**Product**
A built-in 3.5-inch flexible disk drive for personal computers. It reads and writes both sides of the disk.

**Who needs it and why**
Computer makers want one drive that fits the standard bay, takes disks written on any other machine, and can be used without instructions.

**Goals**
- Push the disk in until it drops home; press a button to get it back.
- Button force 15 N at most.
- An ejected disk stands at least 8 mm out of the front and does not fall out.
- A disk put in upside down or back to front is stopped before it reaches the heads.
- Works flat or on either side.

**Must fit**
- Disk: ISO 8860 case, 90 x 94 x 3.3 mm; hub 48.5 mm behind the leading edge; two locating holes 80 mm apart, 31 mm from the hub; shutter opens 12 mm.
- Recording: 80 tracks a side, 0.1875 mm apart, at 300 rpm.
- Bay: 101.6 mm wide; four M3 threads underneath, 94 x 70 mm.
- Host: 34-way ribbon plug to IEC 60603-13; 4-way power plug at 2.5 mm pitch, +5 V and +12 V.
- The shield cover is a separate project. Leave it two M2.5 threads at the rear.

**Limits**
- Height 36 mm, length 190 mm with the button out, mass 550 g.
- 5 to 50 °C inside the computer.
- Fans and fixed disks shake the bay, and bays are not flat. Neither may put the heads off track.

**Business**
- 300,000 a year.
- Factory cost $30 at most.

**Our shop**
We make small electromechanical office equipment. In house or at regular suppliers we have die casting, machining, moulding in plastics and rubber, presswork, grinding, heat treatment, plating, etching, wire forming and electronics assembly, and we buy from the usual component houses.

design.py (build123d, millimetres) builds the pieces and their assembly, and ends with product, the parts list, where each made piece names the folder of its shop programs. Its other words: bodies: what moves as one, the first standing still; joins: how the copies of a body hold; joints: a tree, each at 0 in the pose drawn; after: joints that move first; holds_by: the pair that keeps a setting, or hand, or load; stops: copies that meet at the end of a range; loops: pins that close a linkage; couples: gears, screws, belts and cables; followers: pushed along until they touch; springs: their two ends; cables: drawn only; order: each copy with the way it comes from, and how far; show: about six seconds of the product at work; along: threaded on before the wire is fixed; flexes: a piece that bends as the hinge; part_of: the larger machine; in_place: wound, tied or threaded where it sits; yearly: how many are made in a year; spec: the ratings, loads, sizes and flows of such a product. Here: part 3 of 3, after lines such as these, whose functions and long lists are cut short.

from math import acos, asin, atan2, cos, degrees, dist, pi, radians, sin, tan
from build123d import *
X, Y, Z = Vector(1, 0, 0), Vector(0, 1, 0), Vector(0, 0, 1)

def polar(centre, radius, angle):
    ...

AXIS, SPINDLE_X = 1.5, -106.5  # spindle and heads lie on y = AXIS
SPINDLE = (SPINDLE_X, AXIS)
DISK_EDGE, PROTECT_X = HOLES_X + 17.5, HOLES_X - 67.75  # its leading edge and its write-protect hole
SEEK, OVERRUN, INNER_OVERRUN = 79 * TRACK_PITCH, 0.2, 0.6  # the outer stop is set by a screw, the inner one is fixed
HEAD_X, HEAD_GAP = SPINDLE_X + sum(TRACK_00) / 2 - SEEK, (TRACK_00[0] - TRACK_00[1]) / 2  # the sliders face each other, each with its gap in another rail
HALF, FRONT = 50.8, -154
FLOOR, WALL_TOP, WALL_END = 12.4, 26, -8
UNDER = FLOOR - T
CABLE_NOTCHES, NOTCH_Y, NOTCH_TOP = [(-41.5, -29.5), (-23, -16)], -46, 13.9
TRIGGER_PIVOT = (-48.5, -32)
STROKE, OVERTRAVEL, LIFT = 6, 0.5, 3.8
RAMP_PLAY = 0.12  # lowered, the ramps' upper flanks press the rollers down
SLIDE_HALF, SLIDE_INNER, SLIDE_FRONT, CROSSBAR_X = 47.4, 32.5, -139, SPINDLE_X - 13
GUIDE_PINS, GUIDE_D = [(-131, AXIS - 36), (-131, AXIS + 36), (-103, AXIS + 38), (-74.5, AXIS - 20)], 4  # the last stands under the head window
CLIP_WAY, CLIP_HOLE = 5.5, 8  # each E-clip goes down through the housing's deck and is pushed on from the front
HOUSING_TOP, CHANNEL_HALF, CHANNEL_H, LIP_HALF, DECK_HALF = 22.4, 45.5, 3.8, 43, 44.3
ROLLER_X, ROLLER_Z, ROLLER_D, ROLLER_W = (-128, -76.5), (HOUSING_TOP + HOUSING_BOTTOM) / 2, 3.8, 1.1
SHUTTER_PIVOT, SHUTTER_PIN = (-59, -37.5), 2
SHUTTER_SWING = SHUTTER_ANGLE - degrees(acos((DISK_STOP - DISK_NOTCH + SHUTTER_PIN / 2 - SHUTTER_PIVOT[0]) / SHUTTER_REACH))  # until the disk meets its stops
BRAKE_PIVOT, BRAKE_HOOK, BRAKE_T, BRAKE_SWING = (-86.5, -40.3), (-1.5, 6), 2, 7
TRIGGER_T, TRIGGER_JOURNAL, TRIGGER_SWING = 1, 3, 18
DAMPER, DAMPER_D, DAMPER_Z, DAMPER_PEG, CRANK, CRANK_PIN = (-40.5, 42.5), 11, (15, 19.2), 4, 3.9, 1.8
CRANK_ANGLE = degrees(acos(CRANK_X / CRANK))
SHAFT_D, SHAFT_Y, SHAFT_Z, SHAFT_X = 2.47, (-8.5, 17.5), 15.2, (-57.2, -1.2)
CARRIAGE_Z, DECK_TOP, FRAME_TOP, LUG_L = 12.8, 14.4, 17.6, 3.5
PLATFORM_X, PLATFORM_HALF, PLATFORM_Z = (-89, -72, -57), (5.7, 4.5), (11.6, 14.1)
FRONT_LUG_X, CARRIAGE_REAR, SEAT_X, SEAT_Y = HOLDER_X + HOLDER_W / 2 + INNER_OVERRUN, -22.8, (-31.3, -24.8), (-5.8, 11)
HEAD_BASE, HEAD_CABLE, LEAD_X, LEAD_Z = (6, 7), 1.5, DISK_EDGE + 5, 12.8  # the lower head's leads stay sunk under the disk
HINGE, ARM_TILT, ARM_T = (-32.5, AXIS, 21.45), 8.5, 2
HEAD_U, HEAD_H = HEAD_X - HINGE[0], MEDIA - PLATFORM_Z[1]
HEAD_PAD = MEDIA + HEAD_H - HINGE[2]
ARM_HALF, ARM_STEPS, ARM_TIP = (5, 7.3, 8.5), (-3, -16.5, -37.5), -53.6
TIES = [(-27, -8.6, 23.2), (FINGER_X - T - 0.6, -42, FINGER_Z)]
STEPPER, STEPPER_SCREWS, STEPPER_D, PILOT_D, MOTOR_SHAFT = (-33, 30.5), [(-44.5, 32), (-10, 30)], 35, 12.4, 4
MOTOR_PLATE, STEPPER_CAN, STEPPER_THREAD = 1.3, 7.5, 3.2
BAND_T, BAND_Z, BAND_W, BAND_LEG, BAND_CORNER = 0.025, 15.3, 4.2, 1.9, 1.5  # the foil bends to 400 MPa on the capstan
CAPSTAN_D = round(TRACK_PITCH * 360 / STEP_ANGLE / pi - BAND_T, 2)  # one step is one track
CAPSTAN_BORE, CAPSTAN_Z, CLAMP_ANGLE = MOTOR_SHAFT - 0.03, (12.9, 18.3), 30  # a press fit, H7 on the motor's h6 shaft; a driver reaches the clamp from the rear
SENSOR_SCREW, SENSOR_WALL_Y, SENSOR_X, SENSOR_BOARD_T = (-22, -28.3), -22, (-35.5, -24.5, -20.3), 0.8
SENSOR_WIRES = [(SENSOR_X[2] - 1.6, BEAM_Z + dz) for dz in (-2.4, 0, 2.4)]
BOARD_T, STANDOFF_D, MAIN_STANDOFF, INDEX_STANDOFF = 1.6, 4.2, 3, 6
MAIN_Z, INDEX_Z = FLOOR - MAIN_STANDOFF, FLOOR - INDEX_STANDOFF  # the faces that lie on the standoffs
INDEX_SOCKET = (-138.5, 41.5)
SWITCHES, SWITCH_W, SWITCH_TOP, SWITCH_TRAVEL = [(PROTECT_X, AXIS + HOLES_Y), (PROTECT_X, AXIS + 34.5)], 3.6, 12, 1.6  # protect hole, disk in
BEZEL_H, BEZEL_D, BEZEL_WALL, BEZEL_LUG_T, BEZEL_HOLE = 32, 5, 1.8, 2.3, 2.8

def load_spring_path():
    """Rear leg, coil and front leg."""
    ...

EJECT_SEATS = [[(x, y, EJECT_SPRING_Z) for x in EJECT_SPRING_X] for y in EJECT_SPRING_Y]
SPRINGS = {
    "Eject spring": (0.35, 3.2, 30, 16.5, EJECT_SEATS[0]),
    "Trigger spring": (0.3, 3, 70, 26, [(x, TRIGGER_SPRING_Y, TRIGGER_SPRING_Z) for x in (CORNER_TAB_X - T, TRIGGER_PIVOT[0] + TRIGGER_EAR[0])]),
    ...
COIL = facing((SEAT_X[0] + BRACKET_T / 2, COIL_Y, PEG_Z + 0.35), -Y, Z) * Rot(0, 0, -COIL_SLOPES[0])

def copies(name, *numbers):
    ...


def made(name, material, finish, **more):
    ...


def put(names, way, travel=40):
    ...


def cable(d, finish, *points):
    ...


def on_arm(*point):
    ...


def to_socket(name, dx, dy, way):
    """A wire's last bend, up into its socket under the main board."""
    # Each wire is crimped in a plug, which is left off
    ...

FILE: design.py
def head_cable(k, *start):
    """Five cores from one head: a free loop for the carriage's travel, the second tie, and down through the wall's notch."""
    # The loop between the ties hangs free; its two points are given on the frame
    return cable(HEAD_CABLE, "grey plastic", *start, *[("carriage", (TIES[0][0] + dx, TIES[0][1] + 0.75 * k, TIES[0][2] + 0.3), X) for dx in (-4.5, 3.5)],
                 ("frame", (-11 - 0.8 * k, -21, 21), (0.5, -1, 0)), ("frame", (-15.5 - 0.3 * k, -33.5 + 0.8 * k, 20), (-1, -0.2, 0)),
                 *[("frame", (TIES[1][0] - 0.4, TIES[1][1] + dy, TIES[1][2] + 0.8 * k), -Y) for dy in (2.8, -1)], ("frame", (-32, -46 - 0.8 * k, 21), (-1, 0.5, 0.1)),
                 ("frame", (-36.5, -32, 26 + 0.8 * k), Y), ("frame", (-38, -25.5 + 0.8 * k, 19.5), DOWN), ("frame", (-37.5 - 0.8 * k, -35, 13.6), -Y),
                 ("frame", (-36 - k, NOTCH_Y + 1, 13.8), -Y), ("frame", (-36 - k, -48.2, 10), DOWN), *to_socket("heads", -2.5 * k, 0, Y))


COLOURS = ("red plastic", "black plastic", "yellow plastic", "blue plastic")
STEEL, WIRE, STRIP, HEADED = "steel DC01", "spring steel", "stainless spring steel 301", "cold-heading steel C10C"
ZINC, UP, DOWN = "zinc steel", (0, 0, 1), (0, 0, -1)
SPRING_BODIES = {"Trigger spring": ("frame", "trigger"), "Shutter spring": ("housing", "shutter"), "Brake spring": ("housing", "brake"), "Band spring": ("carriage", "carriage")}
RAMP_WAY = Vector(-STROKE, 0, LIFT + RAMP_PLAY).normalized()
CLAMP_WAY = (cos(radians(CLAMP_ANGLE)), sin(radians(CLAMP_ANGLE)), 0)
STEP_RATIO = pi * (CAPSTAN_D + BAND_T) / 360  # mm of carriage to a degree of the capstan

product = {
    "name": "3.5-inch flexible disk drive",
    "yearly": 300000,
    "pieces": {
        **made("Chassis", STEEL, ZINC), **made("Near holding plate", STEEL, ZINC), **made("Far holding plate", STEEL, ZINC),
        **made("Cushion bush", "rubber NR", "black rubber"), **made("Cushion sleeve", "brass C260", "brass"),
        **made("Nameplate", "PET", "white plastic"), **made("Serial label", "PET", "white plastic"),
        **made("Eject slide", STEEL, ZINC), **made("Eject button", "ABS", "black plastic"), **made("Eject spring", WIRE, "steel"),
        **made("Guide pin", HEADED, ZINC, set=True), **made("Locating pin", HEADED, ZINC, set=True),
        **made("Trigger lever", STEEL, ZINC), **made("Trigger bush", "brass C260", "brass", set=True),
        **made("Trigger post", HEADED, ZINC, set=True), **made("Trigger spring", WIRE, "steel"),
        **made("Damper bracket", STEEL, ZINC), **made("Disk housing", STEEL, ZINC), **made("Front door", "ABS", "black plastic"),
        **made("Roller", "acetal (POM)", "white plastic"), **made("Roller pin", HEADED, ZINC, set=True), **made("Lever stud", HEADED, ZINC, set=True),
        **made("Shutter lever", "acetal (POM)", "white plastic"), **made("Brake lever", "acetal (POM)", "white plastic"),
        **made("Shutter spring", WIRE, "steel"), **made("Brake spring", WIRE, "steel"),
        **made("Guide shaft", "stainless steel 420", "stainless steel"),
        **made("Rear shaft holder", STRIP, "stainless steel", flexible=True), **made("Front shaft holder", STRIP, "stainless steel", flexible=True),
        **made("Carriage", "PPS-GF40", "grey plastic"), **made("Head arm", "PPS-GF40", "grey plastic"),
        **made("Hinge leaf", STRIP, "stainless steel", flexible=True), **made("Head shield", "stainless steel 430", "stainless steel"),
        **made("Arm clamp", STEEL, ZINC), **made("Load spring", WIRE, "steel", flexible=True),
        **made("Capstan", "brass C360", "brass"), **made("Band", STRIP, "stainless steel", flexible=True),

        **made("Band fixing plate", "stainless steel 304", "stainless steel"), **made("Band end plate", "stainless steel 304", "stainless steel"), **made("Band spring", WIRE, "steel"),
        **made("Sensor bracket", STEEL, ZINC), **made("Sensor board", "FR4", "green"), **made("Main board", "FR4", "green"), **made("Index board", "FR4", "green"),
        **made("Bezel", "ABS", "black plastic"),
        "Cushion screw": {"bought": "ISO7045 M2.5x6"}, "Mounting screw": {"bought": "ISO7045 M2.5x4"}, "Board screw": {"bought": "ISO7045 M2.5x4"},
        "Bezel screw": {"bought": "ISO7045 M2.5x5"}, "Holder screw": {"bought": "ISO7045 M2x3"}, "Capstan screw": {"bought": "ISO7045 M2x3"},
        "Clamp screw": {"bought": "ISO7045 M2x4"}, "Sensor screw": {"bought": "ISO7045 M2x3"}, "Band screw": {"bought": "TAPPING 1.7x4"},
        "Stopper screw": {"bought": "ISO4026 M2.5x3"}, "Washer": {"bought": "ISO7089 M2.5"}, "Holder washer": {"bought": "ISO7089 M2"},
        "E-clip": {"bought": "DIN6799 3.2"}, "Rivet": {"bought": "RIVET 2x2.2"},
        "Short standoff": {"bought": "STANDOFF M2.5x3"}, "Long standoff": {"bought": "STANDOFF M2.5x6"}, "Clamp insert": {"bought": "INSERT M2x3"},
        "Cable tie": {"bought": "cable tie 2.4 mm", "finish": "white plastic", "material": "PA6"},
        "Damper": {"bought": "rotary grease damper 11 mm, 3 N mm, with crank", "finish": "white plastic", "material": "PC"},
        "Damper crank": {"bought": "rotary grease damper 11 mm, 3 N mm, with crank", "finish": "white plastic", "material": "acetal (POM)"},
        **{name: {"bought": f"ferrite read/write head for side {side}, with tunnel erase, on its gimbal", "finish": "black", "material": "ferrite", "grams": 0.2}
           for side, name in enumerate(("Head", "Upper head"))},
        "Stepper": {"bought": "flat stepping motor 1.8 deg 12 V 2 W", "finish": ZINC, "material": "steel", "grams": 55,
                    "threads": [{"male": False, "d": 2.5, "pitch": 0.45, "from": [x - STEPPER[0], y - STEPPER[1], 0], "to": [x - STEPPER[0], y - STEPPER[1], -STEPPER_THREAD]} for x, y in STEPPER_SCREWS]},
        "Stepper shaft": {"bought": "flat stepping motor 1.8 deg 12 V 2 W", "finish": "stainless steel", "material": "steel"},
        "Spindle motor": {"bought": "brushless disk spindle motor 300 rpm 12 V 1.5 W with hub and index mark", "finish": ZINC, "material": "steel", "grams": 40},
        "Spindle rotor": {"bought": "brushless disk spindle motor 300 rpm 12 V 1.5 W with hub and index mark", "finish": ZINC, "material": "steel", "grams": 60},
        "Track 00 sensor": {"bought": "slotted photo-interrupter, 3 mm gap", "finish": "black plastic", "grams": 0.3},
        "Index sensor": {"bought": "reflective photosensor, side-looking", "finish": "black plastic", "grams": 0.1},
        "Signal header": {"bought": "right-angle pin header 2 x 17, 2.54", "finish": "black plastic", "grams": 4},
        "Power header": {"bought": "right-angle power header 4 pins, 2.5", "finish": "white plastic", "grams": 1},
        "Switch": {"bought": "detector switch 5 V 1 mA, 0.3 N", "finish": "black plastic", "grams": 0.2},
        "Switch plunger": {"bought": "detector switch 5 V 1 mA, 0.3 N", "finish": "white plastic", "grams": 0.05},
        "Lamp": {"bought": "LED 3 mm red in a right-angle holder", "finish": "red plastic", "grams": 0.2},
    },
    "bodies": {
        "frame": ["Chassis-1"],
        "slide": ["Eject slide-1", "Eject button-1"],
        # The rollers turn freely on their pins
        "housing": ["Disk housing-1", "Front door-1", *copies("Roller", 1, 2, 3, 4), *copies("Roller pin", 1, 2, 3, 4), *copies("Lever stud", 1, 2)],
        "shutter": ["Shutter lever-1"], "brake": ["Brake lever-1"], "trigger": ["Trigger lever-1", "Trigger bush-1"], "damper": ["Damper crank-1"],
        "carriage": ["Carriage-1", "Head-1", "Hinge leaf-1", "Arm clamp-1", *copies("Clamp insert", 1, 2), *copies("Clamp screw", 1, 2), "Load spring-1", "Cable tie-1",
                     "Band fixing plate-2", "Band screw-1", "Band end plate-1", "Band spring-1"],  # the end plate floats between band and spring
        "arm": ["Head arm-1", "Upper head-1", "Head shield-1"],
        "capstan": ["Capstan-1", "Stepper shaft-1", "Band fixing plate-1", "Capstan screw-1"],
        "spindle": ["Spindle rotor-1"],
        "protect plunger": ["Switch plunger-1"], "disk plunger": ["Switch plunger-2"],
    },
    "joins": [
        *[[c, "Chassis-1", "stake"] for c in (*copies("Guide pin", 1, 2, 3, 4), *copies("Locating pin", 1, 2), "Trigger post-1")],
        ["Trigger bush-1", "Trigger lever-1", "stake"],
        # The standoffs are clinched: the sheet flows into a groove under their heads
        *[[c, "Chassis-1", "press"] for c in (*copies("Short standoff", 1, 2, 3, 4), *copies("Long standoff", 1, 2))],
        *[[c, "Carriage-1", "press"] for c in copies("Clamp insert", 1, 2)],  # pressed in hot
        *[[c, "Disk housing-1", "stake"] for c in (*copies("Roller pin", 1, 2, 3, 4), *copies("Lever stud", 1, 2))],
        ["Nameplate-1", "Chassis-1", "glue"], ["Serial label-1", "Chassis-1", "glue"], ["Rear shaft holder-1", "Chassis-1", "snap"],
        ["Eject button-1", "Eject slide-1", "snap"], ["Front door-1", "Disk housing-1", "snap"], ["Damper-1", "Damper bracket-1", "stake"],
        ["Head-1", "Carriage-1", "glue"], ["Upper head-1", "Head arm-1", "glue"], ["Head shield-1", "Head arm-1", "glue"], ["Head arm-1", "Hinge leaf-1", "overmould"],
        ["Capstan-1", "Stepper shaft-1", "press"], ["Band end plate-1", "Band-1", "weld"],
        # Thread lock on the screws that hold a setting or ride on moving pieces
        ["Stopper screw-1", "Chassis-1", "glue"], ["Mounting screw-5", "Chassis-1", "glue"], ["Capstan screw-1", "Capstan-1", "glue"], ["Band screw-1", "Carriage-1", "glue"],
        *[[c, "Stepper-1", "glue"] for c in copies("Mounting screw", 3, 4)], *[[f"Clamp screw-{n}", f"Clamp insert-{n}", "glue"] for n in (1, 2)],
        ["Cable tie-1", "Arm clamp-1", "tie"], ["Cable tie-2", "Chassis-1", "tie"],
        ["Track 00 sensor-1", "Sensor board-1", "solder"], ["Signal header-1", "Main board-1", "solder"], ["Power header-1", "Main board-1", "solder"],
        *[[c, "Index board-1", "solder"] for c in ("Switch-1", "Switch-2", "Lamp-1", "Index sensor-1")],
    ],
    "joints": [
        # The levers and the arm have their working ranges: with the cover off, a finger could swing them further
        {"name": "eject", "type": "slide", "on": "frame", "moves": "slide", "at": (*GUIDE_PINS[0], FLOOR), "axis": (1, 0, 0), "range": (-STROKE, OVERTRAVEL),
         "after": {"shutter": -SHUTTER_SWING}, "holds_by": ["Trigger lever-1", "Eject slide-1"]},
        {"name": "lift", "type": "slide", "on": "frame", "moves": "housing", "at": (*SPINDLE, HOUSING_TOP), "axis": UP, "range": (-LIFT, OVERTRAVEL * LIFT / STROKE)},
        {"name": "shutter", "type": "hinge", "on": "housing", "moves": "shutter", "at": (*SHUTTER_PIVOT, HOUSING_TOP), "axis": UP, "range": (-SHUTTER_SWING, 0), "holds_by": "load"},
        {"name": "brake", "type": "hinge", "on": "housing", "moves": "brake", "at": (*BRAKE_PIVOT, HOUSING_TOP), "axis": UP, "range": (0, BRAKE_SWING), "holds_by": "load"},
        {"name": "trigger", "type": "hinge", "on": "frame", "moves": "trigger", "at": (*TRIGGER_PIVOT, FLOOR), "axis": UP, "range": (-TRIGGER_SWING, 0)},
        {"name": "damper", "type": "hinge", "on": "frame", "moves": "damper", "at": (*DAMPER, DAMPER_Z[0]), "axis": UP},
        {"name": "step", "type": "hinge", "on": "frame", "moves": "capstan", "at": (*STEPPER, BAND_Z), "axis": UP, "range": (-INNER_OVERRUN / STEP_RATIO, (SEEK + OVERRUN) / STEP_RATIO)},
        {"name": "seek", "type": "slide", "on": "frame", "moves": "carriage", "at": (FRONT_LUG_X, SHAFT_Y[1], SHAFT_Z), "axis": (1, 0, 0), "range": (-INNER_OVERRUN, SEEK + OVERRUN)},
        {"name": "head", "type": "hinge", "on": "carriage", "moves": "arm", "at": HINGE, "axis": (0, 1, 0), "range": (-ARM_TILT, 1.2), "flexes": "Hinge leaf-1"},
        {"name": "spindle", "type": "hinge", "on": "frame", "moves": "spindle", "at": (*SPINDLE, UNDER), "axis": DOWN},
        *[{"name": name, "type": "slide", "on": "frame", "moves": f"{name} plunger", "at": (*p, SWITCH_TOP), "axis": DOWN, "range": (0, SWITCH_TRAVEL)}
          for name, p in zip(("protect", "disk"), SWITCHES)],
    ],
    "stops": [
        {"joint": "eject", "at": -STROKE, "between": ["Eject slide-1", "Guide pin-2"]}, {"joint": "eject", "at": OVERTRAVEL, "between": ["Eject slide-1", "Guide pin-2"]},
        {"joint": "seek", "at": -INNER_OVERRUN, "between": ["Carriage-1", "Front shaft holder-2"]}, {"joint": "seek", "at": SEEK + OVERRUN, "between": ["Carriage-1", "Stopper screw-1"]},
        {"joint": "shutter", "at": 0, "between": ["Shutter lever-1", "Disk housing-1"]}, {"joint": "brake", "at": 0, "between": ["Brake lever-1", "Disk housing-1"]},
    ],
    "loops": [
        {"between": ["slide", "housing"], "type": "slot", "at": (ROLLER_X[1], AXIS + SLIDE_HALF, ROLLER_Z), "axis": (0, 1, 0), "along": Vector(-STROKE, 0, LIFT).normalized()},
        {"between": ["slide", "damper"], "type": "slot", "at": (*polar(DAMPER, CRANK, CRANK_ANGLE), FLOOR), "axis": UP, "along": (0, 1, 0)},
    ],
    # The band is not a closed belt: it is clamped to the capstan, wraps it once and ends on the carriage
    "couples": [{"follows": "seek", "drive": "step", "ratio": STEP_RATIO, "between": ["Carriage-1", "Capstan-1"], "belt": "Band-1"}],
    "followers": [
        {"joint": "trigger", "between": ["Trigger lever-1", "Shutter lever-1"], "toward": 1},
        {"joint": "head", "between": ["Head arm-1", "Disk housing-1"], "toward": -1},
    ],
    "springs": [
        *[{"copy": f"Eject spring-{n}", "from": ["frame", a], "to": ["slide", b]} for n, (a, b) in enumerate(EJECT_SEATS, 1)],
        *[{"copy": f"{name}-1", "from": [a, SPRINGS[name][4][0]], "to": [b, SPRINGS[name][4][1]]} for name, (a, b) in SPRING_BODIES.items()],
        {"copy": "Load spring-1", "from": ["carriage", tuple((COIL * Pos(load_spring_path()[0] @ 0)).position)], "to": ["arm", tuple((COIL * Pos(load_spring_path()[2] @ 1)).position)]},
    ],
    "cables": [
        head_cable(1, ("arm", on_arm(HEAD_U + HEAD_BASE[0] / 2, -0.5, HEAD_PAD - 0.4), (1, 0, -0.1)), ("arm", on_arm(ARM_STEPS[2] + 1.5, -0.5, HEAD_PAD + 0.1), X),
                   ("arm", on_arm(-20, -1, 1.9), (1, -0.2, 0)), ("arm", on_arm(-6, -7.5, 1.9), (1, -0.4, -0.14))),
        head_cable(-1, ("carriage", (HEAD_X + HEAD_BASE[0] / 2, AXIS, PLATFORM_Z[1]), (1, 0, -0.2)), ("carriage", (DISK_EDGE, AXIS, LEAD_Z + HEAD_CABLE / 2), X),
                   ("carriage", (LEAD_X, AXIS, DECK_TOP + 0.8), (1, 0, 0.2)), ("carriage", (-38.5, -5, 19.6), (0.3, -1, 0))),
        *[cable(0.8, colour, ("frame", (x, SENSOR_WALL_Y, z), -Y), ("frame", (-16.6 + k, -27, 15), (0, -1, -0.3)), ("frame", (-19.5 + k, NOTCH_Y + 1, 13.5), -Y),
                ("frame", (-20.5 + k, -48.3, 10), DOWN), *to_socket("track 00", k - 1, 0, (0, 1, 0)))
          for k, ((x, z), colour) in enumerate(zip(SENSOR_WIRES, COLOURS))],
        *[cable(0.8, colour, ("frame", (*polar(STEPPER, STEPPER_D / 2, 215 + 3 * k), 3.6), (-0.8, -0.6, 0)), *to_socket("stepper", k - 1.5, 0, (0, -1, 0))) for k, colour in enumerate(COLOURS)],
        *[cable(0.8, colour, ("frame", (*polar(SPINDLE, 35.5, 339 + 1.7 * k), UNDER - 0.7), X), ("frame", (-67.2, -10.8 + k, 6), DOWN), *to_socket("spindle", 0, k - 1, X))
          for k, colour in enumerate(COLOURS)],
        # The six cores to the index board are drawn as one cable
        cable(2, "grey plastic", ("frame", (*INDEX_SOCKET, INDEX_Z - BOARD_T), DOWN), ("frame", (-130, 38.3, 2), X), ("frame", (-90, 38, 2), X), *to_socket("index", 0, 0, (1, -0.6, 0))),
    ],
    "order": [
        {"put": ["Chassis-1"]},
        put([*copies("Short standoff", 1, 2, 3, 4), *copies("Long standoff", 1, 2)], UP),
        put([*copies("Guide pin", 1, 2, 3, 4), *copies("Locating pin", 1, 2), "Serial label-1", *copies("Front shaft holder", 1, 2)], UP),
        {"group": "trigger", "steps": [{"put": ["Trigger lever-1"]}, put("Trigger bush-1", UP)]},
        put("@trigger", UP), put("Trigger post-1", UP),
        {"put": ["Nameplate-1"], "path": [(0, -5, 0), (0, 0, 20)]},
        put("Trigger spring-1", UP),
        {"group": "housing", "steps": [
            {"put": ["Disk housing-1"]},
            put(copies("Roller", 1, 2), -Y, 10), put(copies("Roller pin", 1, 2), -Y, 10), put(copies("Roller", 3, 4), Y, 10), put(copies("Roller pin", 3, 4), Y, 10),
            put(["Shutter lever-1", "Brake lever-1"], UP), put(copies("Lever stud", 1, 2), UP), put(["Shutter spring-1", "Brake spring-1"], UP), put("Front door-1", -X, 20)]},
        {"group": "loader", "steps": [{"put": ["Eject slide-1"]}, {"put": ["@housing"], "path": [RAMP_WAY * 5, (0, 0, 20)]}]},
        put("@loader", UP),
        {"put": copies("E-clip", 1, 2, 3, 4), "path": [(-CLIP_WAY, 0, 0), (0, 0, 20)]},
        put(copies("Eject spring", 1, 2), DOWN, 20),
        {"group": "damper", "steps": [{"put": ["Damper bracket-1"]}, put(["Damper-1", "Damper crank-1"], DOWN)]},
        put("@damper", UP), put("Rivet-1", UP),

        {"group": "carriage", "steps": [
            {"put": ["Carriage-1"]}, put(copies("Clamp insert", 1, 2), UP), put("Head-1", UP),
            # The arm is moulded over the leaf, not pushed on
            {"group": "arm", "steps": [{"put": ["Hinge leaf-1"]}, put("Head arm-1", -X, 10), put("Upper head-1", DOWN), put("Head shield-1", UP)]},
            put("@arm", UP),
            {"group": "clamp", "steps": [{"put": ["Arm clamp-1"]}, put("Load spring-1", -Y, 20)]},
            put("@clamp", UP), put(copies("Clamp screw", 1, 2), UP),
            {"group": "band", "steps": [{"put": ["Band-1"]}, put("Band end plate-1", X, 20)]},
            put("@band", Y, 20),  # its loop is held open on a pin until the capstan takes its place
            put("Band fixing plate-2", Y, 20), put("Band screw-1", Y, 20), put("Band spring-1", X, 20)]},
        {"put": ["@carriage"], "path": [(14, 0, 0), (0, 0, 1), (0, 3.6, 0), (0, 0, 30)]},
        put(copies("Guide shaft", 1, 2), X, 65), put("Rear shaft holder-1", UP), put("Stopper screw-1", X, 10),
        put("Holder washer-1", UP), put("Holder screw-1", UP),
        # In the shop the carriage is run back for the far holder's screw, which then goes straight down
        *[{"put": [name], "path": [(0, 0, 5.5), (-5.5, 0, 0), (0, 0, 30)]} for name in ("Holder washer-2", "Holder screw-2")],
        {"group": "stepper", "steps": [{"put": ["Stepper-1", "Stepper shaft-1"]}, put("Capstan-1", UP)]},
        put("@stepper", DOWN), put(["Spindle motor-1", "Spindle rotor-1"], DOWN),
        put("Band fixing plate-1", CLAMP_WAY, 8), put("Capstan screw-1", CLAMP_WAY, 8),
        put(copies("Washer", 1, 2), DOWN), put(copies("Mounting screw", 1, 2), DOWN), put(copies("Washer", 3, 4), UP), put(copies("Mounting screw", 3, 4), UP),
        {"group": "sensor", "steps": [{"put": ["Sensor board-1"]}, put("Track 00 sensor-1", Y, 10), put("Sensor bracket-1", -Y, 25), put("Sensor screw-1", Y, 15)]},
        put("@sensor", UP), put("Washer-5", UP), put("Mounting screw-5", UP),
        {"group": "main board", "steps": [{"put": ["Main board-1"]}, put(["Signal header-1", "Power header-1"], DOWN, 15)]},
        {"group": "index board", "steps": [{"put": ["Index board-1"]}, put(["Switch-1", "Switch plunger-1"], UP), put(["Switch-2", "Switch plunger-2"], UP), put(["Lamp-1", "Index sensor-1"], UP)]},
        put("@main board", DOWN), put("@index board", DOWN), put(copies("Board screw", *range(1, 7)), DOWN),
        {"put": copies("Cable tie", 1, 2), "in_place": "tied"},
        put("Eject button-1", DOWN), put("Bezel-1", -X), put(copies("Washer", 6, 7), DOWN), put(copies("Bezel screw", 1, 2), DOWN),
        *[step for side, s, pair in (("Near", -1, (1, 2)), ("Far", 1, (3, 4))) for step in (
            {"group": side, "steps": [{"put": [f"{side} holding plate-1"]}, put(copies("Cushion bush", *pair), -s * Y, 15), put(copies("Cushion sleeve", *pair), UP, 15)]},
            put(f"@{side}", DOWN))],
        put(copies("Washer", 8, 9, 10, 11), DOWN), put(copies("Cushion screw", 1, 2, 3, 4), DOWN),
    ],
    "show": [
        {"move": {"shutter": -SHUTTER_SWING}, "seconds": 0.8},
        {"move": {"eject": -STROKE}, "seconds": 0.8},
        {"light": True, "seconds": 0.2},
        {"move": {"spindle": 720, "step": SEEK / STEP_RATIO}, "seconds": 1.5, "steady": True},
        {"move": {"spindle": 1440, "step": 0}, "seconds": 1.5, "steady": True},
        {"light": False, "seconds": 0.2},
        {"move": {"eject": 0}, "seconds": 0.8},
        {"move": {"shutter": 0}, "seconds": 0.6},
    ],
    "part_of": "personal computer",
    "spec": {
        "size": [162.5, 2 * HALF, BEZEL_H], "grams": 500, "volts": 12, "watts": 4,
        "mates": [["Near holding plate-1", "M3"], ["Far holding plate-1", "M3"]],
        "work": [{"drive": "step", "by": "motor", "out": "seek", "travel": SEEK, "newtons": 0.8, "rated": 12},
                 {"drive": "eject", "by": "finger", "out": "lift", "travel": LIFT, "newtons": 2.5}],
    },
}
